To: design team
Subject: kick-off, wheeled explosion-proof inspection robot

A rental firm that serves refineries and chemical plants wants a robot to patrol process areas, so that nobody has to walk them. Each unit moves to a new site every few weeks. It is loaded by strangers, hosed down and knocked about. We plan 100 a year.

What it must do:
- Work in zone 1, gas group IIB, class T4, to the IEC 60079 series. Keep out dust and water jets to IP65.
- Find its own way, read gauges in colour, find hot spots, and detect gas both at the robot and from a distance. Let the control room hear and speak.
- Look from at least 700 mm above ground, all round and from straight up to straight down, at 30°/s. Keep the colour picture clear in rain with nobody near.
- Stay within 800 wide, 1,250 long and 1,150 mm high, and 320 kg.
- Drive at 1 m/s, climb and hold on 20°, and turn round in a 1.4 m aisle. Keep every wheel loaded with a 20 mm step under one.
- Patrol for 5 hours, then recharge within 8 hours at the firm's wireless docks. These give 500 W, and their coil centre is 240 mm above ground.
- Have an emergency stop in reach at the front and at the back, and stop by itself if it reverses into someone.
- Be craned by slings. A dead unit must roll away without any protected enclosure being opened.

Build cost: EUR 45,000 at most, bought equipment included.

We have a general machine shop, sheet metal work, welding and a paint line. Outside firms offer castings, mouldings, forgings, gear cutting, extrusions, glass and circuit boards.

The designer's answer:

**Keeping gas and sparks apart**

Battery, four drives and computer need a large box. If that box had to hold an explosion, it would be tested at 12 bar, 1.5 times the 8 bar of the explosion. A 12 mm aluminium lid spanning 336 mm would then see 0.75 × 1.2 × 336²/12² = 706 MPa, and 6061-T6 yields at about 276. Every panel would have to thicken, and the parts already add up to an estimated 286 kg of the 320 allowed.

So the box and the lidar turret are sealed and kept under nitrogen at 30 mbar. A purge controller allows power only after a key reset and a timed purge: 500 l, against the 87 l of gas inside. A relief valve opens at 250 mbar.

The small round housings can hold an explosion. Pedestal, column, cameras, wiper and pods are flameproof. The column's thinnest wall, at its mouth, is 3.5 mm: 1.2 × 71.5/3.5 = 25 MPa. Its flat cap, 7 mm thick over a bore of 129, bears more: 1.24 × 1.2 × 64.5²/7² = 126 MPa, and 304 yields at about 205. Cemented line bushings part pedestal, column, cameras and pods, so that pressure cannot pile up from one to the next. The wiper shares the lamp pod's room.

**Turning in a 1.4 m aisle**

With steered front wheels at 35° and a 600 mm wheelbase, the rear axle's middle runs on a radius of 600/tan 35° = 857 mm. That is too wide. Four fixed, driven wheels turn on the spot, and the farthest corner, the safety edge's, 350 across and 546 astern, sweeps a circle of 1.30 m.

The price is tyre scrub. At 286 kg each wheel carries 701 N. With friction of 0.6, turning asks 0.6 × 701 × 300/305 × 0.143 = 59 N m per wheel. A 20° slope asks 286 × 9.81 × sin 20° × 0.143/4 = 34 N m. A 750 W servo motor gives 2.4 N m × 40 × 0.88 = 84 N m through a 40:1 right-angle gearbox. Its spring brake holds 3.2 × 40 = 128 N m.

**Sixty millimetres between box and tyre**

All four wheels must stay loaded, so they are sprung. Only 60 mm lies between wall and tyre, too little for a jointed half-shaft. Instead, each wheel sits on a swing arm that is also a gear case. It swings about the drive shaft's own axis, on a crossed roller bearing round a fixed sleeve.

Three equal gears carry the drive 130 mm to the axle at 1:1, so traction does not lift the arm. At the peak of 125 N m the tooth force is 125/0.0325 = 3.8 kN. On teeth 16 wide of module 2.5 that is about 275 MPa at the root, so the gears are case-hardened 16MnCr5.

The arm moves 5° each way, 11 mm at the wheel. A coil-over damper stands 195 mm from the pivot and carries about 701 × 130/195 = 467 N at rest. Ring nuts set its preload.

**Rolling a dead robot away**

The brakes close without power, so the hubs must let go. Each hub is screwed to a keyed drive flange by three M8. Their friction holds 3 × 12 kN × 0.15 × 30 mm = 162 N m, above the drive's peak. With the screws out, the hub turns on a plain bush and the box stays shut. The robot must be chocked first, since nothing then brakes it. On a slope a winch must hold it before the screws come out, so the box has a towing eye at each corner. The two at either end share 286 × 9.81 × sin 20° = 960 N. Even one alone, 44 wide and 8 thick, would see only 960 × 22/(8 × 44²/6) = 8 MPa at its weld.

**A head that looks everywhere**

A colour and a thermal camera sit on either side of a 150 mm stainless column, on one hollow tilt shaft 795 mm above ground. Lamp and laser methane detector stand in pods above them. The pods are aluminium because they lie 148 mm off the tilt axis.

A spur gearbox would need a brake on each axis. A single-start worm on a 50-tooth wheel has a lead angle of atan(1.25/17.5) = 4.1° and holds by friction. At 30°/s the stepper turns at 250 rpm. The tilt gets 0.5 × 50 × 0.36 = 9 N m, and the cameras ask an estimated 3.7. Both axes use the same worm set and bracket.

The tilt shaft's flame paths are at least 25.4 mm long. Their gap is 0.15 mm nominal and 0.184 at the limits of H7 and h6. I take 0.20 as allowed at 25 mm.

A wiper on the colour camera has a blade as long as the window is wide, 70 mm. Class T4 limits hot surfaces, so the LEDs' heat goes into the pod through a 5 mm aluminium plate.

**What a hundred a year pays for**

Moulded covers would need large tools, spread over 100 sets a year. The cost aim rules them out. The covers above the box are 2 mm 5052 aluminium, laser-cut, bent, welded into two shells and powder coated.

The box is laser-cut S235 with 8 mm side walls. Its 18 mm flange is cut in one piece, so no seam runs under the seal, and it is machined after welding. The swing arm works either way up, so one milled shape serves all four corners. Sleeves, shafts and flameproof housings are turned, because bearings and flame paths need close fits. Motors, gearboxes, worm sets, dampers, sensors and valves are bought.

**Power, leads and stops**

The battery holds 48 V × 50 Ah = 2,400 Wh. The head's leads run inside pedestal, spindle and tilt shaft, through a slip ring, so no loop hangs outside to snag. Shell and head plug into sockets on the lid.

Two stop buttons and the relay of a rubber safety edge on the tail lie in series. Each cuts all seven drives.

The edge spans the full width of 700 mm. One of 400 would leave 150 on each side, where a leg behind a rear wheel meets mudguard and tyre first. Its ends stand 228 mm out past the tail panel, so a 10 mm bar of S355 backs it. Pressed with 400 N at its very end, the bar sees 400 × 228/(26 × 10²/6) = 210 MPa.

**Building it and getting back in**

The box is welded, machined and leak-tested first. Sleeves, motors, arms and hubs follow, then battery and trays, then the lid with turret and pedestal. The head is built on the bench and screwed on as one. Shells, nose, tail and wheels come last.

For service the front shell lifts off and the rear one slides back past the column. The main fuses are reached through a roof hatch and a hand hole. A battery change means hoisting the lid with turret and head, about 57 kg, and purging again. I accept that for a box with one large joint.

**Check against the brief**

- Zone 1, IIB, T4: to be tested and certified. The allowed flame gaps must be confirmed against the standard.
- IP65 and knocks: to be tested. Box joints have O-rings. Turning shafts have lip seals, and the wiper's an O-ring.
- Sensing: fitted, as are microphone, speaker and radio for the control room. How well it finds its way, reads gauges and is heard is to be tested. The hood's top, at 607 mm, hides the lidar's view astern. Four ultrasonic sensors and the safety edge watch that side.
- View: met all round and upward, from 795 mm, though astern an aerial stands in each camera's picture. Missed straight down: the cameras tilt that far, but see mostly the robot's own covers. Their windows then also stand at 795 − 120 = 675 mm, under the 700 asked, so the tilt axis must rise by 25 mm. Question to the buyer: is a steep view beside the robot enough, or must a further camera stand out past the covers? The 30°/s is to be tested.
- Clear picture in rain: to be tested. The thermal window has no wiper.
- Size: met, at 700 × 1,115 × 1,025 mm.
- Mass: to be weighed. The first budget was 250 kg, and the parts add up to an estimated 286.
- Speed: 450°/s on a 286 mm tyre is 1.12 m/s. Met on paper.
- Slope: torque and brake suffice. Grip and stability are to be tested.
- Aisle: 2 × √(350² + 546²) = 1.30 m, if it turns about its middle, which leaves 50 mm a side. How far the turn wanders off its middle is to be tested.
- 20 mm step: met on paper. It is shared as 5 mm at each arm, and each has 11. The spring's rate is 79,000 × 4.5⁴/(8 × 29.5³ × 9) = 17.5 N/mm, so a wheel loses at most 5 × (195/130)² × 17.5 = 197 N of its 701.
- Five hours: 6 hours at an average of 400 W. That average is to be tested.
- Recharge: 2,400/500 = 4.8 hours before losses, with the receiver's centre at 240 mm. To be tested.
- Stops: the two buttons are met, the front one 531 mm above ground and 240 behind the foremost point, the rear one 520 up on the hood's back. Stopping by itself isn't shown yet, though the safety edge spans all 700 mm of the width. How hard the edge hits is to be tested. The robot must stop within 26 mm of touching, since the edge stands no further proud of the charge receiver. From 1 m/s down a 20° slope, friction of 0.6 needs 1²/(2 × 9.81 × (0.6 × cos 20° − sin 20°)) = 0.23 m, and the brakes' delay comes on top. So the drives must hold reversing to 0.1 m/s, and the computer must never back the robot down a slope, where it would gather speed until the brakes close. Neither limit has been set so far. The robot must come down nose first, and turn round on the level. There it slides 0.1²/(2 × 9.81 × 0.6) = 1 mm, which leaves 25 mm, or 0.25 s, for edge, relay and brakes. That time is to be tested.
- Craning: half the weight on one lug, 1,400 N, gives 1,400 × 75/(20 × 16²/6) = 123 MPa at its neck, and S355 yields at 355. The lugs hold, but craning stays open: it needs a spreader frame, since slings to one hook would touch the cameras, and the frame isn't in the model yet. It must come with each robot, its four slings attached, since strangers load it. With slings 900 mm long, which hold the lugs at 347, it would hang 347 + 900 − 1,025 = 222 mm above the aerials.
- Rolling away: met on the level, after twelve screws. Met on paper on a slope, with a winch on two towing eyes before the screws come out.
- Cost: not costed. That must be done, against the EUR 45,000, before release. Sheet shells, one arm for four corners and the same worm set on both axes serve it.

**What waits for the buyer**

The view straight down is missed, and the model that follows has no further camera for it. If the buyer wants one, its place out past the covers, its flameproof housing and the way of its lead have to be worked out.

design.py (build123d, millimetres) builds the pieces and their assembly, and ends with product, the parts list, where each made piece names the folder of its shop programs. Its other words: bodies: what moves as one, the first standing still; joins: how the copies of a body hold; joints: a tree, each at 0 in the pose drawn; stops: copies that meet at the end of a range; loops: pins that close a linkage; couples: gears, screws, belts and cables; rolls: how it runs on the floor; springs: their two ends; cables: drawn only; order: each copy with the way it comes from, and how far; show: about six seconds of the product at work; along: threaded on before the wire is fixed; bends: pressed aside as the other moves; yearly: how many are made in a year; spec: the ratings, loads, sizes and flows of such a product; drives: what moves each axis; tools: tool points with their payload; tolerances: datums, sizes and fits that matter, by piece. Part 1 of 6:

FILE: design.py
"""Wheeled explosion-proof inspection robot: four sprung, driven wheels, a lidar turret and a pan-tilt head.

The box is too light to hold an explosion, so box and turret are sealed and kept under nitrogen (IEC 60079-2): a flameproof purge controller
allows power only after a key reset and a timed purge, a bottle and its regulator hold 30 mbar, and a relief valve opens at 250 mbar.
Pedestal, column, cameras, wiper and pods are flameproof (IEC 60079-1, group IIB): each joint has 12.5 of unbroken land beside its O-ring
and 8 to any screw hole, each thread five turns and 8 engaged, and each window 10 of cement. Barriers part their rooms, so that pressure
does not pile up, and each is tested at 12 bar, 1.5 times its explosion pressure.
"""

import math

from build123d import *


# ---- Fits
SEAT = 0.01  # k6 seat under a bearing's inner ring
NIP = 0.02  # N7 seat round a bearing's outer ring
SLIDE = 0.02  # sliding H7 seat round an outer ring that no press tool reaches
PRESS = 0.03  # interference of gears and bushes
RUN = 0.05  # play of a bush or a pilot
FLAME_GAP = 0.15  # diametral gap of a shaft's flame path to IEC 60079-1, group IIB
SPIGOT_GAP = 0.05  # of a fixed flameproof spigot, fine-turned to H7/g6 and gauged: 0.09 at most, where 0.15 is allowed
WELD_GAP = 0.2  # play of a boss in the hole where it is welded
LEAD = 0.5  # lead-in chamfer
BREAK = 0.3  # brushed edge of a sheet that is too large to tumble
RING_LEAD = 1  # lead-in of a bore that an O-ring enters
PITCH = {3: 0.5, 4: 0.7, 5: 0.8, 6: 1, 8: 1.25, 10: 1.5}
CLEAR = {3: 3.4, 4: 4.5, 5: 5.5, 6: 6.6, 8: 9, 10: 11}
FINE = 1.5  # pitch of glands, caps and bezels
ENTRY = 20  # cable entries, M20 x 1.5
RING_CORD, RING_GROOVE, FACE_GROOVE = 2, (2.7, 1.6), (2.5, 1.6)  # O-rings, squeezed 20 %; width and depth of their grooves
RELIEF = RING_GROOVE[0]  # behind a fine thread; it holds the cap's O-ring
BONDED_SEAL = (8.7, 14, 1)  # under the pedestal's screws, or nitrogen would leak up them to the breather
SCREW_RINGS = {4: (4.5, 1), 5: (5.5, 1), 8: (10, 1.5)}  # O-rings under the heads of sealing screws

# ---- Box
BOX_W, FLOOR_Z, RIM_Z = 410, 75, 365
BOX_L = 880
FLOOR_T, WALL, FRONT_T, FLANGE_T, FLANGE_W, LID_T = 5, 8, 6, 18, 37, 12
EDGE_R, EDGE_WELD = 12, 5  # the box's lower edges are rounded by a dressed weld in the floor's set-back
SIDE_X, END_Y = BOX_W / 2, BOX_L / 2
WALL_Z0, WALL_Z1, LID_Z = FLOOR_Z + FLOOR_T, RIM_Z - FLANGE_T, RIM_Z + LID_T
LID_EDGE, CORD_IN, CORD_R, CORD_D = 12, 27, 20, 3  # screw line and O-ring cord, from the outer edge
CORD_GROOVE = (4, 2.3)  # width, depth
LID_PITCH, LID_END_X = (BOX_L - 2 * LID_EDGE) / 8, 64
STAY_SPOTS = [(s * (SIDE_X - LID_EDGE), k * LID_PITCH) for s in (-1, 1) for k in (-3, -1, 1, 3)]
LID_SPOTS = [(s * (SIDE_X - LID_EDGE), k * LID_PITCH) for s in (-1, 1) for k in (-4, -2, 0, 2, 4)] + [(s * LID_END_X, e * (END_Y - LID_EDGE)) for s in (-1, 1) for e in (-1, 1)]
REGISTER = 2  # depth of the lid's grooves for turret and pedestal
RIB_Y, RIB_Z = 112, 306  # bulkheads on both sides of the battery
SIDE_ENTRY = (408, 245)  # along the wall, height
VALVE_AT, PRESSURE_AT, VENT_AT, BOTTLE_AT = (-110, 310), (-45, 290), (15, 290), (90, 305)  # on the lid, reached through the side hatches
REGULATOR_H, GAUGE_Z, GAUGE_OUT, RELIEF_H, BOTTLE_M, BOTTLE = 44, 25, 34, 32, 18, (76, 156)
PURGER_AT, PURGER, PURGER_GLANDS = (-45, 350), (64, 80), {"pressure": (-14, -10), "flow": (14, -10), "bottle": (0, 15)}  # the purge controller
EYE_BOLT_SPOTS = [(x, y) for x in (-150, 150) for y in (-140, 240)]  # they lift the lid with turret and head on it, 57 kg
HAND_Y, HAND_D, HAND_RING, HAND_COVER, HAND_PCD = -155, 140, 145, (180, 5), 166  # hand hole over fuses and contactor
PLUG_M, ENTRY_H = 18, 38  # coupling thread of the lid's sockets; height of a gland or plug
TAIL_ENTRIES = {"charge": (0, 262), "enable": (45, 262), "edge": (0, 123)}  # across and up the rear plate
LUG_X, LUG_Z, LUG_H, LUG_TIP, LUG_T = 324, 363, 16, 20, 20
TOW_AT, TOW_EYE, TOW_HOLE = (412, 180), 44, 18  # along the wall and height, above the safety edge; side of the plate; hole for a shackle

# ---- Nose and tail
NOSE_Y, NOSE_FLAT, NOSE_LIP, COVER_T, COVER_TOP = 490, 135, 190, 2, 363
NOSE_SCREW_X, NOSE_SCREW_Z = 127, (123, 207, 291)
LIP_SCREW_X = SIDE_X - WALL / 2
PANEL_W, PANEL_Z0, PANEL_Z1, PANEL_T = 244, 108, 342, 6
PANEL_HOLE = (41, 177)
DETECTOR_Z, DETECTOR_D, DETECTOR_LUGS = 258, 120, [(0, 74), (-64, -37), (64, -37)]
DETECTOR_ENTRY, HEAD_OUT = (47, 25), 32  # conduit entry: above the centre, from the panel; the sensor's axis from the panel
RECEIVER, RECEIVER_Z, RECEIVER_GRIP, RECEIVER_WINDOW = (220, 200, 22), 240, 10, (170, 160)
SAFETY_EDGE, SAFETY_EDGE_Z, SAFETY_EDGE_SPOTS = (700, 26, 40), TAIL_ENTRIES["edge"][1], [(-90, 0), (90, 0)]  # on its bar, it stands 26 proud of the receiver
EDGE_BAR_T, RAIL_SPOTS = 10, [(-320, 0), (320, 0)]  # the bar carries the edge out behind the wheels
RECEIVER_SPOTS = [(x, z) for x in (-98, 98) for z in (-88, 88)]
SKID_Y, SKID_Z, SKID_HALF = -462, 56, 103
STRAP_AT, STRAP_T = (-120, 458), 4

# ---- Wheels and swing arms. A corner's frame: origin on the wall at the pivot, X toward the axle, Z outward
TYRE_D, TYRE_W, TRACK, TREAD_BLOCKS = 286, 80, 610, 26
WHEELBASE = 600
AXLE_Z, WHEEL_OUT = TYRE_D / 2, TRACK / 2 - SIDE_X
RIM_D, RIM_T, RIM_LIP_D, RIM_HALF, RIM_BEND = 160, 3, 184, 35, 4
HUB_PILOT, HUB_D, WHEEL_PCD, RIM_PCD = 76, 120, 100, 134
HUB_BUSH, HUB_WASHER, DRIVE_T, DRIVE_PCD = (40, 44, 20), (50, 2), 6, 60  # the freewheel hub
MODULE, TEETH, GEAR_W, GEAR_Z, BACKLASH = 2.5, 26, 16, 29, 0.15
IDLER_X = MODULE * TEETH
ARM_L = 2 * IDLER_X
PIVOT_Y = WHEELBASE / 2 - ARM_L
SWING = 5  # degrees each way
ARM_H, ARM_R, ARM_Z0, ARM_Z1, ARM_COVER_T = 90, 30, 3, 46, 10
CHAMBER_D, CHAMBER_Z = 73, 23
ARM_SCREWS = [(x, s * y) for x, y in ((-31, 31), (IDLER_X / 2, 35), (ARM_L - IDLER_X / 2, 35), (ARM_L + 31, 31)) for s in (-1, 1)]
ARM_DOWELS, DOWEL_D, DOWEL_L = [(20, -38.5), (ARM_L - 20, 38.5)], 4, 12
JACK_SPOTS, PULLER_R = [(x, -y) for x, y in ARM_DOWELS], 21  # threads that lift the cover and draw a gear off
SNOUT_D, SNOUT_Z = 76, 76
SHAFT_D, JOURNAL_D, STUB_D, IDLER_PIN_D, NEEDLE_D = 25, 30, 20, 16, 24
IDLER_BORE, NEEDLE_BORE, PIN_GROUND = NEEDLE_D - NIP, IDLER_PIN_D + 0.02, IDLER_PIN_D - 0.01  # N6, F6 and g6: the ring is always tight, and once fitted the needles keep 0.003 to 0.04 of play
TRUNNION_D, PIVOT_D, PIVOT_Z0, PIVOT_Z1, PIVOT_LAND = 50, 80, 8, 21, 57  # crossed roller bearing RB 5013: it bears 670 N m of tilt, and a skid turn asks 130
PIVOT_PLATE_T, PIVOT_PCD, PIVOT_ANGLES, PIVOT_NIP = 7, 92, (32, 58, 122, 148), 0.15  # the bearing's outer ring stands so far proud of the arm
SPIGOT_D, SLEEVE_PILOT, SLEEVE_SQUARE, SLEEVE_PCD = 66, 60, 90, 100
SLEEVE_Z0, SLEEVE_FACE, SLEEVE_Z1, SLEEVE_BEARING_Z = -26, -22, 28, 13
SPIGOT_RING_Z, PINION_BEARING_Z = -4, GEAR_Z + GEAR_W + 0.5
OUTPUT_Z, STUB_Z, AXLE_Z0, AXLE_BEARING_Z, HUB_Z0, HUB_Z1, AXLE_END = -29, -60, 11, 50, 77, 109, 126
END_ROOM = 0.5  # the sleeve's bearings alone locate the drive shaft: its collar clears the reducer, and its outer bearing the cover
COLLAR_Z, PINION_SEAT_Z = OUTPUT_Z + END_ROOM, PINION_BEARING_Z + 8 + END_ROOM
KEY, STUB_KEY = (8, 7, 4), (6, 6, 3.5)  # DIN 6885: width, height, depth in the shaft
STUB_KEY_AT, PINION_KEY_AT, GEAR_KEY_AT, HUB_KEY_AT = (-58, 28), (GEAR_Z + 0.5, 14), (GEAR_Z - 3, 18), (80, 25)  # start, length
MOTOR_AXIS_Z, MOTOR_FACE_X, MOTOR_SQUARE, MOTOR_L, MOTOR_PCD, MOTOR_PILOT, MOTOR_SHAFT = -125, 50, 80, 175, 90, 70, 19  # 80 mm servo face
MOTOR_PLUGS, REDUCTION, REDUCER_FLANGE = (140, 162), 40, 14
DAMPER_X, DAMPER_OUT, DAMPER_L, EYE_D, PAD_T = 195, 20, 160, 12, 15
EYE_COLLAR, NUT_LOCK_Z = 3.5, 11
SPRING_D, SPRING_WIRE, SPRING_COILS, SPRING_FREE, SPRING_Z0, SPRING_Z1 = 34, 4.5, 9, 109, 53, 139
DAMPER_TRAVEL = DAMPER_X * math.sin(math.radians(SWING))
BUMP_STOP = (20, 21)  # diameter, height; it takes the last 8 of the stroke
FENDER_X0, FENDER_W, FENDER_Z, FENDER_T, FENDER_CROWN, FENDER_R, FENDER_ANGLE = 244, 98, 302, 3, 60, 130, 63
BRACKET_T, FENDER_SCREW_Y, FENDER_SCREW_Z = 4, 15, 322

# ---- Battery and electronics
BATTERY, BATTERY_SCREW_X = (326, 210, 230), 120
TRAY_W, TRAY_Y0, TRAY_Y1, TRAY_Z, TRAY_T = 326, 125, 400, 201, 5
TRAY_SPOTS = [(x, y) for x in (-154, 154) for y in (240, 330)]
TRAY_LEDGE, TRAY_LEDGE_Y = (52, 120, 12), 285
BLOWER_Y, BLOWER_H, BLOWER_LUG, BLOWER_SPOTS = 165, 15, 4, [(25, -25), (-25, 25)]
TRAY_TOP, EAR, EAR_T = TRAY_Z + TRAY_T, 7, 3
UNITS = {  # size, and places on the trays
    "Servo drive": ((44, 116, 80), [(-112, -320), (112, -320), (-112, 320), (112, 320)]),
    "Converter 24 V": ((74, 70, 32), [(-110, -178)]),
    "Converter 12 V": ((74, 70, 32), [(110, -178)]),
    "Contactor": ((46, 46, 56), [(-32, -178)]),
    "Fuse holder": ((30, 70, 32), [(32, -178)]),
    "Bus block": ((110, 24, 26), [(0, -258)]),
    "Edge relay": ((22, 90, 70), [(73, -330)]),
    "Computer": ((150, 126, 55), [(0, 308)]),
    "Ethernet switch": ((90, 60, 28), [(-100, 175)]),
    "Radio": ((90, 60, 28), [(100, 175)]),
    "Lidar interface": ((22, 60, 28), [(-39, 175)]),
    "Zener barrier": ((22, 60, 40), [(-13, 175)]),
    "Charge fuse": ((22, 60, 32), [(13, 175)]),
    "Antenna isolator": ((22, 60, 28), [(39, 175)]),
}
SOCKET_H, SOCKETS = 8, {  # keyed sockets on the units' tops
    "Servo drive": {"power": (0, 47), "left": (-12, 28), "right": (12, 28), "motor": (0, -32), "encoder": (0, -49)},
    "Converter 24 V": {"in": (20, -22), "out": (0, -22)},
    "Converter 12 V": {"in": (-20, -22), "radio": (-8, 22), "computer": (-24, 22), "lidar": (8, 22), "blower": (24, 22)},
    "Contactor": {"in": (10, -10), "out": (-10, -10), "coil": (-10, 14)},
    "Fuse holder": {"in": (0, 22), "out": (5, -10), "steady": (0, -26)},
    "Bus block": {"24 V": (-48, 0), "front left": (-36, 0), "rear left": (-24, 0), "switched": (-12, 0), "minus": (0, 0), "steady": (12, 0), "rear right": (24, 0),
                  "front right": (36, 0), "12 V": (48, 0)},
    "Edge relay": {"edge": (0, 30), "in": (0, -22), "out": (0, -36)},
    "Computer": {"power": (60, -40), "network": (-60, -50), "can": (40, -50), "microphone": (-60, 34), "speaker": (60, 34), "blower": (60, -55), "purge": (-60, 52)},
    "Ethernet switch": {"power": (35, 15), "radio": (35, 0), "lidar": (35, -15), "computer": (18, 20), "zoom": (-10, 20), "thermal": (-30, 20)},
    "Radio": {"power": (0, -15), "onward": (-35, 15), "network": (-35, 0), "left": (-4, 20), "right": (14, 20)},
    "Lidar interface": {"network": (0, 22), "power": (0, -8), "lidar": (0, -22)},
    "Zener barrier": {"safe": (0, 22), "bus safe": (0, 8), "bus field": (0, -8), "field": (0, -22)},
    "Charge fuse": {"in": (0, 22), "out": (0, -22)},
    "Antenna isolator": {"left in": (0, 22), "right in": (0, 8), "left": (0, -8), "right": (0, -22)},
}
BOARD_T, BOARD_EDGE, SPACER_H = 1.6, 4, 6
CONTROL_BOARD, CONTROL_AT, HEAD_BOARD, LAMP_BOARD_D, LAMP_SCREW_X = (110, 80), (0, -345), (70, 48), 66, 10
CONTROL_PLUGS = {"supply": (-36, 31), "coil": (-12, 31), "stop": (12, 31), "drives": (36, 31), "detector": (-36, -31), "rangers": (-12, -31), "head": (12, -31)}
HEAD_PLUGS = {"bus": (-19, -19), "onward": (-3, -19), "motor": (11, -19), "sensor": (21.5, -19), "encoder": (14, 17)}

# ---- Shell
SHELL_T, SKIRT_Z, DECK_Z = 2, 366, 414
BRIM = [(228, -381), (277, -430), (277, -495), (247, -550)]
DECK_X, BRIM_Y, TAIL_Y = BRIM[0][0], BRIM[-1][1], 500
STEP_X, STEP_Z = 141, 436
RANGER_X, RANGER_Z, RANGER_M = (-186, -62, 62, 186), 389, 24
HOOD_X, HOOD_TOP_X = 194, 161
FRONT_SHOULDER, FRONT_TOP, REAR_SHOULDER, REAR_TOP = 495, 547, 555, 607
CREST_Y, BULKHEAD_Y, HOOD_END_Y, SLOPE = -280, -30, 480, 33
NOTCH_X, LEDGE_Z, BUTTON_AT, BUTTON_BOSS, BUTTON_TRAVEL = -78, 485, (-130, -328), (39, 18), 4
HOOD_SCREW_X, HOOD_SCREW_Z, HOOD_SCREW_Y = 101, 581, -6
HATCH, HATCH_AT = (200, 120), (350, 489)
HATCH_SPOTS = [(y, z) for y in (-90, 90) for z in (-50, 50)]
ROOF_HATCH, ROOF_SPOTS = (240, 230), [(x, y) for x in (-110, 110) for y in (-105, 105)]  # over the lid's hand hole
TRIM_W, TRIM_SPOTS = 5.5, [(0, -80), (-72, 32), (72, 32)]  # the ring round the turret's foot, and its screws as seen from above
SHELL_SCREW_Z, BACKING = 396, (48, 3)
JOINT_Y = BULKHEAD_Y + SHELL_T  # the front shell ends here; it lifts off, and the rear one slides back, with the head in place
HEAD_SLOT, COLLAR_W, COLLAR_SPOTS = 154, 192, [(x, y) for x in (-87, 87) for y in (-105, -35)]  # the rear hood's slot and its cover, about the pan axis
VOICE_Y, VOICE_Z = 50, 486
ANTENNA_X, ANTENNA_Y, ANTENNA_TOP = 133, 430, 1025
SWITCH_Z, REAR_BUTTON = 500, (-92, 520)  # on the hood's back

# ---- Lidar turret
TURRET_Y, TURRET_D, GLASS_D, GLASS_Z0, GLASS_Z1, TURRET_TOP = -364, 142, 138, 582, 626, 662
TURRET_BORE, TURRET_FOOT_BORE, TURRET_PCD, FOOT_RING = 122, 116, 126, 135
GLASS_SEAT, GASKET, LIDAR_Z, LEDGE, CAP_T = 4, (130, 138, 3), 568, (96, 18), 10
TURRET_ANGLES, TIE_R, TIE_ANGLES = (-25, 50, 130, 205), 56.5, (90, 200, 340)
LIDAR, LIDAR_SCREW_X, LIDAR_PLUG_Y, LIDAR_PLATE_T = (103, 72), 35, 30, 3
PIPE_R, PIPE_ANGLE, PIPE_D, PIPE_WALL, PIPE_L = 53.5, 120, 6, 0.5, 45  # the purge gas enters beside the lidar
NOTCH_ANGLES, NOTCH_R, NOTCH_W, TURRET_WAY_Y, TURRET_WAY = (235, 305), 38, 16, -12, 40  # and leaves under its far side and through the lid

# ---- Pan and tilt
PAN_Y, COLUMN_D, SEAM_Z, CAP_Z, COLUMN_TOP, TILT_Z = 120, 150, 645, 953, 988, 795
COLUMN_BORE, COLUMN_M, TABLE_T, TABLE_SCREW_Z, TABLE_RING_Z = 140, 142, 36, 657, 649
PEDESTAL_D, PEDESTAL_BORE, PEDESTAL_TOP, PEDESTAL_FOOT, PEDESTAL_RING, PLATE_RING_Z = 244, 220, 579, 252, 245, 575.5
PEDESTAL_LEDGE, PEDESTAL_PCD = (196, 24), 224  # bore and height of the flange inside its foot
PLATE_SCREW_COUNT, COLUMN_SCREW_COUNT = 16, 16  # at 12 bar the first bear 142 MPa in tension and the second 84 in shear
DOWEL_SLOT = 6  # length of the pan plate's radial slot: its spigot centres it, and the dowel only clocks it
CROWN_T, CAP_HOOKS, HOOK_HOLE = 7, (60, 120), (8, 5)  # the cap's top; blind holes for a hook spanner
PAN_FACE_Z, NECK_Z, NECK_PILOT, NECK_PCD = 560, 587, 80, 100
SPINDLE_D, SPINDLE_HEAD, SPINDLE_PCD, SPINDLE_Z0, SPINDLE_Z1, PAN_BEARING_Z = 35, 50, 38, 506, 664, 619
BREATHER_Z = 633
BREATHER_WAY, SPINDLE_RING_Z = (-NECK_PCD / 2, 0), 648
WORM_MODULE, WORM_D, WHEEL_TEETH, WHEEL_W, WHEEL_HUB, WORM_BACKLASH = 1.25, 17.5, 50, 14, (38, 14), 0.04  # worm set for centres of 40; as set, it has 0.07 degrees of play
WORM_CENTRES, WORM_LEAD = (WORM_D + WORM_MODULE * WHEEL_TEETH) / 2, math.pi * WORM_MODULE
WORM_MID, WORM_L, WORM_BEARINGS, WORM_END, WORM_SCREW_Z, WORM_FACE, WORM_LUG = 40, 25, (2, 66), 81, 15, 28, 14.5  # from the stepper's face
WORM_SCREWS, WORM_PIVOT = [(15, 20), (15, 48)], (15, 61)  # the bracket swings into mesh about its dowel
WORM_NUT_M, WORM_NUT_PITCH, WORM_NUT_Z0, WORM_NUT_Z1, WORM_TAP = 24, 1, 74, 80, 7.5  # the nut that preloads the worm's bearings
ENCODER_H, ENCODER_SHAFT, ENCODER_SPOTS = 8, 6, [(-9, 23.5), (9, 23.5)]
NEMA, NEMA_HOLES, NEMA_PILOT, NEMA_SHAFT, PAN_STEPPER_L, TILT_STEPPER_L = 42, 31, 22, 5, 48, 63  # NEMA 17 face
MARK_R, MARK_ANGLE, MARK_D, MARK_PROUD, SENSOR_GAP = 24, 50, 5, 2, 1  # the steel pin that a home sensor sees
STOP_R, STOP_PIN_D, STOP_SEAT, FLAT, FLAT_W = 22.5, 8, 10, 1.5, 9  # the tilt's stop pin; depth and width of set screw flats
PAN_WHEEL_Z, WHEEL_SCREW = PAN_FACE_Z - WORM_FACE, WHEEL_W / 2 + WHEEL_HUB[1] / 2
HANGER_Y, HANGER_Z, HANGER_SPOTS, RING_SCREW_X = -44, 498, [(-18, -58), (18, -58)], 17
ROTOR_D, ROTOR_Z1, ROTOR_BUSH = 10, 517, (14, 10)  # a rubber bush turns the slip ring and lets it float
PAN_BOARD_Z, TILT_BOARD_X, TILT_WHEEL_X = 529, -33, -10
FRAME_T, FRAME_Y0, FRAME_Y1, FRAME_SCREW_Y = 15, 6, 60, (17, 47)
FRAME_FOOT, FRAME_SPOTS, WASHER_T = (136, 8), [(45, 35), (42, -35), (-39, 46)], 1  # its screws are reached from the column's top
BOSS_D, BOSS_X1 = 48, 104
BOSS_X0, TILT_BEARING_X, HUB_X0, HUB_X1, TILT_END, SLOT_X = 62, 89, 96, 124, 131, -47
TILT_SHAFT_D = SHAFT_D - 0.02  # ground, to slide through its bearings
BOSS_BORE = TILT_SHAFT_D + FLAME_GAP  # the tilt shaft's flame path, over 25 long to IEC 60079-1, group IIB
SEAL_LAND, HUB_SEAT, TILT_KEY, TILT_KEY_L, TILT_NUT = 28, 22, (5, 5, 3), 12, 20
TILT_BORE, SPINDLE_BORE, SHAFT_BARRIER_L, POST_BARRIER = 12, 16, 20, (10, 4)  # a post's barrier: length in the bore, and of its collar
BARRIER_LEADS = {  # place and diameter of the leads that are cast into each barrier
    "Spindle barrier": [(-2.2, -1, 4), (2.2, -1, 4), (0, 3, 3)], "Thermal barrier": [(0, -2.2, 4), (0, 2.8, 3)], "Zoom barrier": [(0, 0, 4)],
    "Laser barrier": [(0, 0, 3)], "Lamp barrier": [(-1.8, 0, 3), (1.5, 0, 2.5)],
}

# ---- Cameras and pods. A camera's frame: origin on the tilt axis, Y up, Z ahead
CAMERA_X, CAMERA_D, WINDOW_D, BEZEL_FACE_D = 165, 120, 70, 110
CAMERA_BORE, CAMERA_M, CAMERA_HALF, FRONT_Z, BACK_Z, THREAD_L = 112, 114, 95, 120, -110, 15
WINDOW_RIM_D, WINDOW_Z0, WINDOW_Z1, RING_M, RING_T = 84, 106, 114, 90, 9
THERMAL_AT, THERMAL_D = (7, -9), 32
GERMANIUM, RETAINER_T, RETAINER_R, RETAINER_ANGLES = (44, 6), 2, 30, (53, 128, 203)
BEZEL_HOOKS, BEZEL_HOOK_Z, POD_HOOKS, POD_HOOK_Z, POD_HOOK_HOLE = (225, 315), 103, (225, 315), 51, (5, 3)  # blind holes for a hook spanner
SLED_Y, SLED_T, SEAT_T, SEAT_Z = -30, 3, 5, 55
MODULE_Z0, MODULE_Z1, MODULE_PLUG = 14, 70, 12  # the modules stand ahead of the tilt shaft's mouth, and are plugged from behind
ZOOM_PLUGS, THERMAL_PLUG = {"network": (12, -14), "lamp": (12, 14), "wiper": (-10, 14)}, (-7, -18)
SLED_SPOTS, MODULE_SPOTS = [(-12, -44.5), (12, -44.5)], [(x, z) for x in (-12, 12) for z in (22, 48)]
SHADE_Y, SHADE_T, SHADE_CROWN, SHADE_R, SHADE_ANGLE = 84, 1.5, 32, 46, 75
SHADE_Z0, SHADE_Z1, SHADE_POST_Z = -105, 135, -55
FOOT_D, POST_D, POD_Y, POD_D, LAMP_D, LASER_WINDOW, LASER_TURN = 28, 25, 148, 86, 65, 43, -20
POD_Z0, POD_Z1, POD_FRONT_Z, POD_BORE, POD_M, POD_SEAT_Z, POD_PLATE_T, POD_GLASS = -30, 45, 60, 75, 80, 27, 5, (72, 8)
FOOT_BORE, FOOT_TOP, POST_NUT_T, POST_Y0, POD_NIP = 12, 105.5, 4, 95.5, 0.2
LED_R, LED_COUNT, LED_TURN, LENS_D = 22, 6, 15, 12
MASK_T, MASK_SPACER = 4, 10
WIPER_Y, WIPER_PARK, WIPER_TUBE_D, WIPER_HUB_D, LEAF_W = 71, 49, 22, 20, 10
WIPER_NECK, WIPER_WAY, WIPER_Z0, WIPER_Z1, WIPER_M = 14, 8, 8, 115, 18
WIPER_WAIST = (20, 50, 96)  # diameter and ends; it keeps the weld away from the camera tube's thread
WIPER_MOTOR_Z, GEARHEAD_Z0, GEARHEAD_Z1, GEARHEAD_D, GEARHEAD_PILOT = 30, 70, 94, 16, 12
GLAND_Z0, GLAND_Z1, WIPER_SPINDLE_D, WIPER_RING, WIPER_RING_Z, COLLAR_SCREW_Z = 102, 121, 8, (5.5, 1.5), 118.5, 99  # the spindle's flame path
WIPER_HUB_Z0, WIPER_HUB_Z1, WIPER_SEAT, WIPER_FLAT, WIPER_FLAT_L = 122, 131, 6, 2.3, 6.5
LEAF_T, LEAF_FREE, LEAF_SPOTS = 0.5, 4, [(0, -6.5), (0, 6.5)]  # bent 4 degrees further than it sits, the arm presses with 1.1 N
BLADE_L, BLADE_Z, SADDLE_Z, SADDLE_SPOTS = 70, 123, 128, [(0, -WIPER_Y - 4), (0, 4 - WIPER_Y)]  # the blade spans the whole window


# ---------------------------------------------------------------- Sketch and hole helpers
LOW, HIGH = (Align.CENTER, Align.CENTER, Align.MIN), (Align.CENTER, Align.CENTER, Align.MAX)
X, Y, Z = Vector(1, 0, 0), Vector(0, 1, 0), Vector(0, 0, 1)


def frame(origin=(0, 0, 0), z=Z, x=None):
    return Plane(origin, x_dir=x, z_dir=z).location


def polar(r, angle):
    return r * math.cos(math.radians(angle)), r * math.sin(math.radians(angle))


def circle_of(d, count, first=0):
    return [polar(d / 2, first + 360 * k / count) for k in range(count)]


def corners_of(size, inset=BOARD_EDGE):
    return [(a * (size[0] / 2 - inset), b * (size[1] / 2 - inset)) for a in (-1, 1) for b in (-1, 1)]


def both_sides(corners):
    """The right half of an outline, followed by its mirror image."""
    return [*corners, *((-x, *rest) for x, *rest in reversed(corners))]


def outline(corners, plane=Plane.XY):
    """A sketch through (x, y) corners; a third number rounds that corner."""
    spots, path = [Vector(c[0], c[1]) for c in corners], []
    for k, (corner, spot) in enumerate(zip(corners, spots)):
        back, ahead = (spots[k - 1] - spot).normalized(), (spots[(k + 1) % len(spots)] - spot).normalized()
        r, angle = (*corner, 0)[2], math.radians(back.get_angle(ahead)) / 2
        reach, sag = r / math.tan(angle), r / math.sin(angle) - r
        path.append((spot + back * reach, spot + (back + ahead).normalized() * sag, spot + ahead * reach) if r else (spot,))
    with BuildSketch(plane) as sketch:
        with BuildLine():
            for before, bend in zip(path[-1:] + path, path):
                Line(before[-1], bend[0])
                if len(bend) == 3:
                    ThreePointArc(*bend)
        make_face()
    return sketch.sketch


def half(*corners):
    """Half the section of a round piece, from (diameter, z) corners; a third number chamfers that corner."""
    spots, path = [Vector(c[0] / 2, c[1]) for c in corners], []
    for k, (corner, spot) in enumerate(zip(corners, spots)):
        path += [spot + (other - spot).normalized() * corner[2] for other in (spots[k - 1], spots[(k + 1) % len(spots)])] if len(corner) > 2 else [spot]
    return outline([(p.X, p.Y) for p in path], Plane.XZ)


def beside(line, t):
    """The line that runs t to the left of another."""
    ways = [(Vector(*b) - Vector(*a)).normalized() for a, b in zip(line, line[1:])]
    lefts = [Z.cross(way) for way in (ways[0], *ways, ways[-1])]
    return [tuple(Vector(*spot) + (a + b) * (t / (1 + a.dot(b))))[:2] for spot, a, b in zip(line, lefts, lefts[1:])]


def bent(line, t, plane, r=None):
    """The section of a bent sheet that lies to the left of a line; r is the inside radius, one thickness if left out."""
    r = r or t
    turns = [(Vector(*b) - Vector(*a)).cross(Vector(*c) - Vector(*b)).Z > 0 for a, b, c in zip(line, line[1:], line[2:])]
    near, far = ([0, *(r + t * (left == outer) for left in turns), 0] for outer in (True, False))
    return outline([(*p, q) for p, q in zip(line, near)] + [(*p, q) for p, q in zip(beside(line, t), far)][::-1], plane)


def canopy(crown, r, angle, tail):
    """The inner line of a flat crown that rolls down on both sides."""
    reach = r * math.tan(math.radians(angle / 2))
    x, y = polar(reach + tail, -angle)
    return both_sides([(crown / 2 + reach + x, y), (crown / 2 + reach, 0)])[::-1]


def slab(x0, x1, y0, y1, z0, z1, mode=Mode.ADD):
    with Locations((x0, y0, z0)):
        Box(x1 - x0, y1 - y0, z1 - z0, align=Align.MIN, mode=mode)


def pegs(face, spots, d, height):
    """Round bosses that stand on a face."""
    with Locations(face), Locations(*spots):
        Cylinder(d / 2, height, align=LOW)


def holes(face, spots, d, depth):
    """Holes into a face, against its normal."""
    with Locations(face), Locations(*spots):
        Cylinder(d / 2, depth, align=HIGH, mode=Mode.SUBTRACT)


def blind_taps(face, spots, m, depth):
    """Blind threads; the core hole goes two pitches deeper."""
    holes(face, spots, m, depth)
    holes(face, spots, round(m - PITCH[m], 1), depth + 2 * PITCH[m])


def sinks(face, spots, m):
    """Countersinks for ISO 10642 heads."""
    with Locations(face), Locations(*spots):
        Cone(0, 1.12 * m, 1.12 * m, align=HIGH, mode=Mode.SUBTRACT)


def seats(face, rows):
    """Concentric bores into a face, as (spot, diameter, depth)."""
    for spot, d, depth in rows:
        holes(face, [spot], d, depth)


def lead_ins(face, rows, size=LEAD):
    """Chamfers at the mouths of bores, as (spot, diameter)."""
    for spot, d in rows:
        with Locations(face), Locations(spot):
            Cone(d / 2, d / 2 + size, size, align=HIGH, mode=Mode.SUBTRACT)


def brush(sheet, t, size=BREAK):
    """Breaks both rims of a sheet's cut outline; a size of 0 leaves it as the laser cuts it."""
    is_cut = lambda face: 2 * face.area < t * sum(edge.length for edge in face.edges())
    cut = {edge for face in sheet.faces() if is_cut(face) for edge in face.edges()}
    if size:
        chamfer([edge for face in sheet.faces() if not is_cut(face) for edge in face.outer_wire().edges() if edge in cut], size)


def ring_groove(d, bore, z):
    """Corners of an O-ring's groove, upward along a spigot d that enters a bore."""
    w, deep = RING_GROOVE
    return [(d, z - w / 2), (bore - 2 * deep, z - w / 2), (bore - 2 * deep, z + w / 2), (d, z + w / 2)]


def face_groove(z, spot, ring):
    """The groove for an O-ring of this bore, in a face that looks up."""
    with BuildSketch(level(z)) as sketch:
        with Locations(spot):
            Circle((ring + RING_CORD + FACE_GROOVE[0]) / 2)
            Circle((ring + RING_CORD - FACE_GROOVE[0]) / 2, mode=Mode.SUBTRACT)
    extrude(sketch.sketch, amount=-FACE_GROOVE[1], mode=Mode.SUBTRACT)


def level(z):
    return Plane.XY.offset(z)


def under(z):
    """A face at height z that looks down; its y is the piece's -y."""
    return Plane((0, 0, z), x_dir=X, z_dir=-Z)


def flipped(spots):
    return [(x, -y) for x, y in spots]


def radial(r, angle, z):
    """The face that touches a cylinder about Z."""
    return Plane((*polar(r, angle), z), x_dir=Z, z_dir=(*polar(1, angle), 0))


def hook_holes(d, angles, z, size):
    """Blind holes in the side of a threaded cover, for the pin of a hook spanner."""
    for angle in angles:
        holes(radial(d / 2, angle, z), [(0, 0)], *size)


def hexagon(af, z0, z1):
    with BuildSketch(level(z0)) as sketch:
        RegularPolygon(af / 2, 6, major_radius=False)
    return Solid.extrude(sketch.face().located(Pos(0, 0, z0)), Z * (z1 - z0))


def keyseat(d, key, at):
    """A keyseat on the +X side of a shaft."""
    with BuildSketch(radial(d / 2 - key[2], 0, at[0] + at[1] / 2)) as sketch:
        SlotOverall(at[1], key[0])
    extrude(sketch.sketch, amount=key[1], mode=Mode.SUBTRACT)


def keyway_top(d, key):
    return d / 2 - key[2] + key[1] + 0.3


def involute(module, teeth, backlash, z=0, turn=0):
    """The outline of a 20 degree gear, with rounded roots and a tooth on +X."""
    pitch, pressure = module * teeth / 2, math.radians(20)
    base, root, tip = pitch * math.cos(pressure), pitch - 1.25 * module, pitch + module
    unroll = lambda r: math.tan(math.acos(min(base / r, 1))) - math.acos(min(base / r, 1))
    width = lambda r: math.degrees((math.pi * module / 2 - backlash) / (2 * pitch) + unroll(pitch) - unroll(r))
    foot = root + 0.35 * module
    radii, edges = [foot + (tip - foot) * k / 4 for k in range(5)], []
    for k in range(teeth):
        middle = turn + 360 * k / teeth
        spots = [(*polar(r, middle + side * width(r)), z) for side in (-1, 1) for r in radii[::-side]]
        spots += [(*polar(root, middle + 180 / teeth), z), (*polar(foot, middle + 360 / teeth - width(foot)), z)]
        edges += [Edge.make_line(spots[4], spots[5]), *(Edge.make_three_point_arc(*spots[i:i + 3]) for i in (0, 2, 5, 7, 9))]
    return Face(Wire(edges))


# ---------------------------------------------------------------- Standard parts
def make_cap_screw(m, length):
    head, key = {3: (5.5, 2.5), 4: (7, 3), 5: (8.5, 4), 6: (10, 5), 8: (13, 6)}[m]
    with BuildPart() as part:
        revolve(half((0, -length), (m, -length, min(0.12 * m, 0.6)), (m, 0), (head, 0), (head, m, 0.1 * m), (0, m)), Axis.Z)
        add(hexagon(key, 0.45 * m, m), mode=Mode.SUBTRACT)
    return part.part


def make_button_screw(m, length):
    head, key, high = {3: 5.7, 4: 7.6, 5: 9.5, 6: 10.5}[m], {3: 2, 4: 2.5, 5: 3, 6: 4}[m], 0.55 * m
    with BuildPart() as part:
        revolve(half((0, -length), (m, -length, 0.12 * m), (m, 0), (head, 0), (head, 0.15 * high), (0.9 * head, 0.45 * high), (0.7 * head, 0.8 * high),
                     (0.45 * head, high), (0, high)), Axis.Z)
        add(hexagon(key, 0.35 * high, high), mode=Mode.SUBTRACT)
    return part.part


def make_sunk_screw(m, length):
    with BuildPart() as part:
        revolve(half((0, -length), (m, -length, 0.1 * m), (m, -0.62 * m), (2.24 * m, 0), (0, 0)), Axis.Z)
        add(hexagon({4: 2.5, 5: 3, 6: 4, 8: 5}[m], -0.44 * m, 0), mode=Mode.SUBTRACT)
    return part.part


def screw_ring_at(m):
    """Radius and height of the O-ring under a sealing screw's head; a fifth of its cord stands out of the cone."""
    bore, cord = SCREW_RINGS[m]
    return (bore + cord) / 2, (bore + cord) / 2 - 1.12 * m + 0.3 * cord * math.sqrt(2)


def make_sealing_screw(m, length):
    cord = SCREW_RINGS[m][1]
    with BuildPart() as part:
        add(make_sunk_screw(m, length))
        with BuildSketch(Plane.XZ):
            with Locations(screw_ring_at(m)):
                Rectangle(1.3 * cord, cord, rotation=45)
        revolve(axis=Axis.Z, mode=Mode.SUBTRACT)
    return part.part


def make_set_screw(m, length):
    with BuildPart() as part:
        revolve(half((0, -length), (m, -length, 0.12 * m), (m, 0), (0, 0)), Axis.Z)
        add(hexagon(m / 2, -0.39 * length, 0), mode=Mode.SUBTRACT)
    return part.part


def make_wheel_bolt(m, length):
    with BuildPart() as part:
        revolve(half((0, -length), (m, -length, 0.6), (m, 0), (0, 0)), Axis.Z)
        add(hexagon(16, 0, 6.4))
    return part.part


def make_breather():
    with BuildPart() as part:
        revolve(half((0, -10), (8, -10, 0.6), (8, 0), (12, 0), (12, 15, 1.5), (0, 15)), Axis.Z)
        add(hexagon(14, 0, 7))
    return part.part


def make_nut(m, af, high):
    with BuildPart() as part:
        add(hexagon(af, 0, high))
        holes(level(high), [(0, 0)], m, high)
    return part.part


CLINCH = {3: (4.2, 6.3, 1.5), 4: (5.4, 7.9, 2)}  # hole, collar, height


def make_clinch_nut(m):
    hole, collar, high = CLINCH[m]
    with BuildPart() as part:
        revolve(half((m, -0.9), (hole, -0.9), (hole, 0), (collar, 0), (collar, high), (m, high)), Axis.Z)
    return part.part


def make_shaft_nut():
    """KM4."""
    with BuildPart() as part:
        revolve(half((TILT_NUT, 0), (26, 0), (32, 1.5), (32, 6), (TILT_NUT, 6)), Axis.Z)
        with PolarLocations(16, 4, 45):
            Box(4, 4, 6, align=LOW, mode=Mode.SUBTRACT)
    return part.part


def make_pin(d, length):
    with BuildPart() as part:
        revolve(half((0, 0), (d, 0, 0.4), (d, length, 0.4), (0, length)), Axis.Z)
    return part.part


def make_ring(bore, d, high):
    with BuildPart() as part:
        revolve(half((bore, 0), (d, 0), (d, high), (bore, high)), Axis.Z)
    return part.part


def make_inner_ring(bore, d, w):
    with BuildPart() as part:
        land = bore + 0.32 * (d - bore)
        revolve(half((bore, 0, 0.3), (land, 0), (land, w), (bore, w, 0.3)), Axis.Z)
    return part.part


def make_outer_ring(bore, d, w):
    """The outer ring with its balls and seals."""
    with BuildPart() as part:
        land, rim = bore + 0.32 * (d - bore) + 0.06, d - 0.3 * (d - bore)
        revolve(half((land, 0.3), (rim, 0.3), (rim, 0), (d, 0, 0.3), (d, w, 0.3), (rim, w), (rim, w - 0.3), (land, w - 0.3)), Axis.Z)
    return part.part


def make_lip_seal(bore, d, w):
    with BuildPart() as part:
        revolve(half((bore + 2, 0.5), (bore - 0.4, 1.5), (bore + 1, 3), (bore + 1, w), (d, w), (d, 0, 0.3), (d - 2.4, 0), (d - 2.4, w - 1.5), (bore + 3, w - 1.5), (bore + 3, 0.5)), Axis.Z)
    return part.part


def make_o_ring(bore, cord=RING_CORD):
    with BuildPart() as part:
        Torus((bore + cord) / 2, cord / 2)
    return part.part


def make_circlip(groove, d, t):
    with BuildPart() as part:
        revolve(half((groove, 0), (d, 0), (d, t), (groove, t)), Axis.Z)
        slab(-d, 0, -2, 2, 0, t, Mode.SUBTRACT)
        holes(level(t), [polar((groove + d) / 4, 180 + a) for a in (-12, 12)], 2, t)
    return part.part


def make_key(key, length):
    """DIN 6885, form A; it lies along X on z = 0."""
    with BuildPart() as part:
        with BuildSketch():
            with Locations((length / 2, 0)):
                SlotOverall(length, key[0])
        extrude(amount=key[1])
    return part.part


def make_gland():
    """Flameproof gland M20 x 1.5: entry body, armour clamp and seal nut."""
    with BuildPart() as part:
        revolve(half((0, -LID_T), (ENTRY, -LID_T, 1), (ENTRY, 0), (22, 0), (22, 34), (20, ENTRY_H), (0, ENTRY_H)), Axis.Z)
        for z0, z1 in ((0, 6), (13, 19), (24, 33)):
            add(hexagon(24, z0, z1))
        holes(level(ENTRY_H), [(0, 0)], 11, ENTRY_H + LID_T)
    return part.part


def make_purge_valve():
    """With its cap on; the purge hose is pushed into its stem."""
    with BuildPart() as part:
        revolve(half((0, -LID_T), (ENTRY, -LID_T, 1), (ENTRY, 0), (22, 0), (22, 6), (12, 6), (12, 14, 1), (0, 14)), Axis.Z)
        add(hexagon(24, 0, 6))
        holes(under(-LID_T), [(0, 0)], 8, LID_T)
    return part.part


def make_blanking_plug():
    with BuildPart() as part:
        revolve(half((0, -LID_T), (ENTRY, -LID_T, 1), (ENTRY, 0), (0, 0)), Axis.Z)
        add(hexagon(24, 0, 6))
    return part.part


def make_purge_controller():
    """Its stem carries its leads into the box, and the port of its pressure sensor."""
    d, high = PURGER
    with BuildPart() as part:
        revolve(half((0, -LID_T), (ENTRY, -LID_T, 1), (ENTRY, 0), (26, 0), (26, 14), (d, 14, 3), (d, high, 3), (0, high)), Axis.Z)
        add(hexagon(32, 0, 10))
        pegs(level(high), PURGER_GLANDS.values(), 14, SOCKET_H)
        holes(under(-LID_T), [(0, 0)], 4, LID_T)
    return part.part


def make_eye_bolt():
    """DIN 580, M10."""
    with BuildPart() as part:
        revolve(half((0, -17), (10, -17, 0.8), (10, 0), (25, 0), (25, 3), (18, 8), (0, 8)), Axis.Z)
        with Locations(Plane((0, 0, 23), z_dir=X)):
            Torus(17.5, 5)
    return part.part


def make_barrier(name, bore, long, collar=0):
    """A flameproof line bushing with its leads cast in; it is cemented into a bore, from z = 0 up."""
    d = bore - RUN
    with BuildPart() as part:
        revolve(half((0, 0), (d, 0, 0.3), (d, long, 0.3), (0, long)), Axis.Z)
        if collar:
            pegs(under(0), [(0, 0)], bore + 2, collar)
        for x, y, lead_d in BARRIER_LEADS[name]:
            holes(level(long), [(x, y)], lead_d + RUN, long + collar)
    return part.part


def make_pressure_switch():
    """Its port opens into the box, and its reference side to the air."""
    with BuildPart() as part:
        revolve(half((0, -LID_T), (ENTRY, -LID_T, 1), (ENTRY, 0), (24, 0), (24, 10), (30, 10), (30, ENTRY_H, 1), (0, ENTRY_H)), Axis.Z)
        add(hexagon(27, 0, 8))
        holes(under(-LID_T), [(0, 0)], 4, LID_T)
    return part.part


def make_relief_valve():
    """The only outlet; its flow switch tells the controller that the purge gas has passed through."""
    with BuildPart() as part:
        revolve(half((0, -LID_T), (ENTRY, -LID_T, 1), (ENTRY, 0), (22, 0), (22, 24), (28, 24), (28, RELIEF_H, 2), (0, RELIEF_H)), Axis.Z)
        add(hexagon(24, 0, 8))
        holes(under(-LID_T), [(0, 0)], 10, LID_T)
    return part.part


def make_regulator():
    """The bottle stands in its top, and it feeds the box through its stem."""
    with BuildPart() as part:
        revolve(half((0, -LID_T), (ENTRY, -LID_T, 1), (ENTRY, 0), (30, 0), (30, 10), (44, 10, 2), (44, REGULATOR_H, 2), (0, REGULATOR_H)), Axis.Z)
        add(hexagon(32, 0, 8))
        pegs(radial(0, 0, GAUGE_Z), [(0, 0)], 23, GAUGE_OUT)
        pegs(radial(0, 180, GAUGE_Z), [(0, 0)], 18, GAUGE_OUT)  # the bottle's pressure transmitter
        holes(level(REGULATOR_H), [(0, 0)], BOTTLE_M, 16)
        holes(under(-LID_T), [(0, 0)], 4, LID_T)
    return part.part


def make_bottle():
    r, high = BOTTLE[0] / 2, BOTTLE[1]
    with BuildPart() as part:
        revolve(outline([(0, -14), (BOTTLE_M / 2, -14), (BOTTLE_M / 2, 0), (15, 0), (15, 12), (r, 32, 20), (r, high, 14), (0, high)], Plane.XZ), Axis.Z)
    return part.part


def make_lid_socket():
    with BuildPart() as part:
        revolve(half((0, -LID_T), (ENTRY, -LID_T, 1), (ENTRY, 0), (22, 0), (22, 6), (PLUG_M, 6), (PLUG_M, 20, 0.6), (0, 20)), Axis.Z)
        add(hexagon(24, 0, 6))
    return part.part


def make_lead_plug():
    with BuildPart() as part:
        revolve(half((0, 20), (PLUG_M, 20), (PLUG_M, 8), (23, 8, 1), (23, 24), (20, 26), (20, 33), (12, ENTRY_H), (0, ENTRY_H)), Axis.Z)
    return part.part


def make_cable_clip():
    """The cable runs along Z; the pad sticks to the deck at +X."""
    high = DECK_Z - SHELL_T - RANGER_Z - 6
    with BuildPart() as part:
        Cylinder(5, 10)
        slab(0, high, -2, 2, -5, 5)
        slab(high - 2, high, -8, 8, -8, 8)
        Cylinder(3.1, 10, mode=Mode.SUBTRACT)
    return part.part

def make_elbow():
    """Conduit elbow M20 x 1.5; its mouth looks along +X."""
    with BuildPart() as part:
        revolve(half((0, -LID_T), (ENTRY, -LID_T, 1), (ENTRY, 0), (22, 0), (22, 38, 4), (0, 38)), Axis.Z)
        add(hexagon(24, 0, 7))
        pegs(radial(0, 0, 26), [(0, 0)], 20, 26)
        holes(radial(26, 0, 26), [(0, 0)], 14.4, 26)
        holes(under(-LID_T), [(0, 0)], 11, LID_T + 28)
    return part.part


# ---------------------------------------------------------------- Box
SLEEVE_SPOTS = circle_of(SLEEVE_PCD, 4, 45)
TURRET_SPOTS = [polar(TURRET_PCD / 2, a) for a in TURRET_ANGLES]
PEDESTAL_SPOTS, HAND_SPOTS = circle_of(PEDESTAL_PCD, 8, 22.5), circle_of(HAND_PCD, 6)
LID_SEATS = [(TURRET_Y, TURRET_D, TURRET_FOOT_BORE, FOOT_RING), (PAN_Y, PEDESTAL_FOOT, PEDESTAL_LEDGE[0], PEDESTAL_RING)]
HEAD_ENTRIES = {"zoom": 30, "thermal": 150, "head": 270}  # angles about the pan axis
LIDAR_ENTRY = (0, TURRET_Y + LIDAR_PLUG_Y)  # its gland in the lid
SHELL_SOCKETS = {  # for the leads of the shell's fittings
    "stop": (BUTTON_AT[0], -225), "rangers": (130, -300), "microphone": (-152, 300), "speaker": (152, 300), "switch": (0, 375), "left antenna": (-ANTENNA_X, 375),
    "right antenna": (ANTENNA_X, 375), "rear stop": (REAR_BUTTON[0], 380), "rear rangers": (RANGER_X[2], 380),
}
LID_SOCKETS = SHELL_SOCKETS | {name: (polar(30, a)[0], PAN_Y + polar(30, a)[1]) for name, a in HEAD_ENTRIES.items()}


def make_floor():
    nose = [(SIDE_X - EDGE_WELD, END_Y), (NOSE_LIP - 3, END_Y), (NOSE_FLAT - 2, NOSE_Y - 3)]
    with BuildPart() as part:
        extrude(outline(both_sides(flipped(nose)[::-1] + nose)), amount=FLOOR_T, dir=Z)
        holes(level(FLOOR_T), [STRAP_AT], 6, FLOOR_T)
        brush(part, FLOOR_T)
    return part.part


def make_side_plate():
    """X along the box, Y the height above the ground, Z outward."""
    with BuildPart() as part:
        slab(-END_Y, END_Y, WALL_Z0, WALL_Z1, 0, WALL)
        pivots = [(s * PIVOT_Y, AXLE_Z) for s in (-1, 1)]
        screws = [(x + u, y + v) for x, y in pivots for u, v in SLEEVE_SPOTS]
        holes(level(WALL), pivots, SPIGOT_D, WALL)
        lead_ins(under(0), [(pivot, SPIGOT_D) for pivot in flipped(pivots)], RING_LEAD)
        holes(level(WALL), screws, CLEAR[8], WALL)
        sinks(level(WALL), screws, 8)
        holes(level(WALL), [SIDE_ENTRY], ENTRY, WALL)
        for s in (-1, 1):
            blind_taps(Plane((s * END_Y, 0, WALL / 2), x_dir=Y, z_dir=X * s), [(z, 0) for z in NOSE_SCREW_Z], 4, 10)
        chamfer(part.faces().sort_by(Axis.Z)[-1].outer_wire().edges(), BREAK)  # the inner rim is lost in the box's welds
    return part.part


def end_plate(t):
    with BuildPart() as part:
        slab(WALL - SIDE_X, SIDE_X - WALL, WALL_Z0, WALL_Z1, 0, t)
    return part.part


def make_front_plate():
    return end_plate(FRONT_T)


def make_rear_plate():
    """X toward the left, as seen from the front."""
    with BuildPart() as part:
        add(end_plate(WALL))
        holes(level(WALL), [(-x, z) for x, z in TAIL_ENTRIES.values()], ENTRY, WALL)
    return part.part


def make_bulkhead():
    """Ties floor and walls together, and carries the battery."""
    inner = SIDE_X - WALL
    with BuildPart() as part:
        extrude(outline(both_sides([(inner - 10, WALL_Z0), (inner, WALL_Z0 + 10), (inner, RIB_Z)])), amount=WALL, dir=Z)
        with BuildSketch():
            with Locations((0, (WALL_Z0 + RIB_Z) / 2)), GridLocations(176, 0, 2, 1):
                RectangleRounded(156, 160, 25)
        extrude(amount=WALL, mode=Mode.SUBTRACT)
        blind_taps(Plane((0, RIB_Z, WALL / 2), x_dir=X, z_dir=Y), [(s * BATTERY_SCREW_X, 0) for s in (-1, 1)], 5, 11)
    return part.part


def make_rim_flange():
    """The lid's joint face; it is cut in one piece, so that no seam runs under the cord."""
    with BuildPart() as part:
        with BuildSketch():
            Rectangle(BOX_W, BOX_L)
            RectangleRounded(BOX_W - 2 * FLANGE_W, BOX_L - 2 * FLANGE_W, CORD_R + CORD_IN - FLANGE_W, mode=Mode.SUBTRACT)
        extrude(amount=FLANGE_T)
        with BuildSketch(level(FLANGE_T)):
            for w, mode in ((CORD_GROOVE[0], Mode.ADD), (-CORD_GROOVE[0], Mode.SUBTRACT)):
                RectangleRounded(BOX_W - 2 * CORD_IN + w, BOX_L - 2 * CORD_IN + w, CORD_R + w / 2, mode=mode)
        extrude(amount=-CORD_GROOVE[1], mode=Mode.SUBTRACT)
        blind_taps(level(FLANGE_T), LID_SPOTS + STAY_SPOTS, 8, 12)
    return part.part


def make_lid_cord():
    with BuildPart() as part:
        with BuildSketch() as ring:
            RectangleRounded(BOX_W - 2 * CORD_IN, BOX_L - 2 * CORD_IN, CORD_R)
        path = ring.wire()
        with BuildSketch(Plane(path @ 0, z_dir=path % 0)) as cord:
            Circle(CORD_D / 2)
        sweep(cord.sketch, path)
    return part.part


def make_lid():
    with BuildPart() as part:
        Box(BOX_W, BOX_L, LID_T, align=LOW)
        with BuildSketch(level(LID_T)):
            for y, d, bore, _ in LID_SEATS:
                with Locations((0, y)):
                    Circle(d / 2 + 0.1)
                    Circle(bore / 2 - 0.5, mode=Mode.SUBTRACT)
        extrude(amount=-REGISTER, mode=Mode.SUBTRACT)
        for y, *_, ring in LID_SEATS:
            face_groove(LID_T - REGISTER, (0, y), ring)
        holes(level(LID_T), [(0, TURRET_Y + TURRET_WAY_Y)], TURRET_WAY, LID_T)  # the purge hose goes up, and the gas comes down
        holes(level(LID_T), EYE_BOLT_SPOTS, 10, LID_T)
        holes(level(LID_T), LID_SPOTS + STAY_SPOTS, CLEAR[8], LID_T)
        holes(level(LID_T), [(x, y + TURRET_Y) for x, y in TURRET_SPOTS], CLEAR[5], LID_T)
        holes(level(LID_T), [(x, y + PAN_Y) for x, y in PEDESTAL_SPOTS], CLEAR[8], LID_T)
        holes(level(LID_T), [LIDAR_ENTRY, *LID_SOCKETS.values(), VALVE_AT, PRESSURE_AT, VENT_AT, BOTTLE_AT, PURGER_AT], ENTRY, LID_T)
        holes(level(LID_T), [(0, HAND_Y)], HAND_D, LID_T)
        face_groove(LID_T, (0, HAND_Y), HAND_RING)
        blind_taps(level(LID_T), [(x, y + HAND_Y) for x, y in HAND_SPOTS], 4, 8.2)
    return part.part


def make_hand_cover():
    d, t = HAND_COVER
    with BuildPart() as part:
        Cylinder(d / 2, t, align=LOW)
        holes(level(t), HAND_SPOTS, CLEAR[4], t)
    return part.part


def make_tray_ledge():
    """Welded to the wall at +X, it carries a tray and leads its heat out."""
    w, long, t = TRAY_LEDGE
    with BuildPart() as part:
        slab(SIDE_X - WALL - w, SIDE_X - WALL, -long / 2, long / 2, 0, t)
        holes(level(t), [(x, y - TRAY_LEDGE_Y) for x, y in TRAY_SPOTS if x > 0], 6, t)
    return part.part


def make_nose_rib():
    """X from the end plate to the cover, Y the height."""
    deep = NOSE_Y - COVER_T - END_Y
    with BuildPart() as part:
        slab(0, deep, NOSE_SCREW_Z[0] - 15, NOSE_SCREW_Z[-1] + 15, -WALL / 2, WALL / 2)
        blind_taps(Plane((deep, 0, 0), x_dir=Y, z_dir=X), [(z, 0) for z in NOSE_SCREW_Z], 4, 10)
    return part.part


def make_corner_pad():
    """Carries damper and fender. X from the pivot toward the axle, Y the height."""
    with BuildPart() as part:
        with BuildSketch(level(-PAD_T / 2)):
            with Locations((ARM_L + 25, AXLE_Z + DAMPER_L + 7)):
                RectangleRounded(112, 42, 6)
        extrude(amount=PAD_T)
        holes(level(PAD_T / 2), [(DAMPER_X, AXLE_Z + DAMPER_L)], 8, PAD_T)
        holes(level(PAD_T / 2), [(ARM_L + s * FENDER_SCREW_Y, FENDER_SCREW_Z) for s in (-1, 1)], 6, PAD_T)
    return part.part


def make_lifting_lug():
    """X outward from the wall, Y up from its top; the tip keeps a sling on. The slings hang plumb from a spreader frame, clear of the head."""
    out, drop = LUG_X - SIDE_X, 2 * LUG_H
    with BuildPart() as part:
        extrude(outline([(0, 0), (0, 5 - drop), (6, 5 - drop), (14, -LUG_H, 12), (out - LUG_TIP, -LUG_H, 5), (out - LUG_TIP, -drop, 6), (out, -drop, 6),
                         (out, 0, 6)]), amount=LUG_T / 2, both=True)
    return part.part
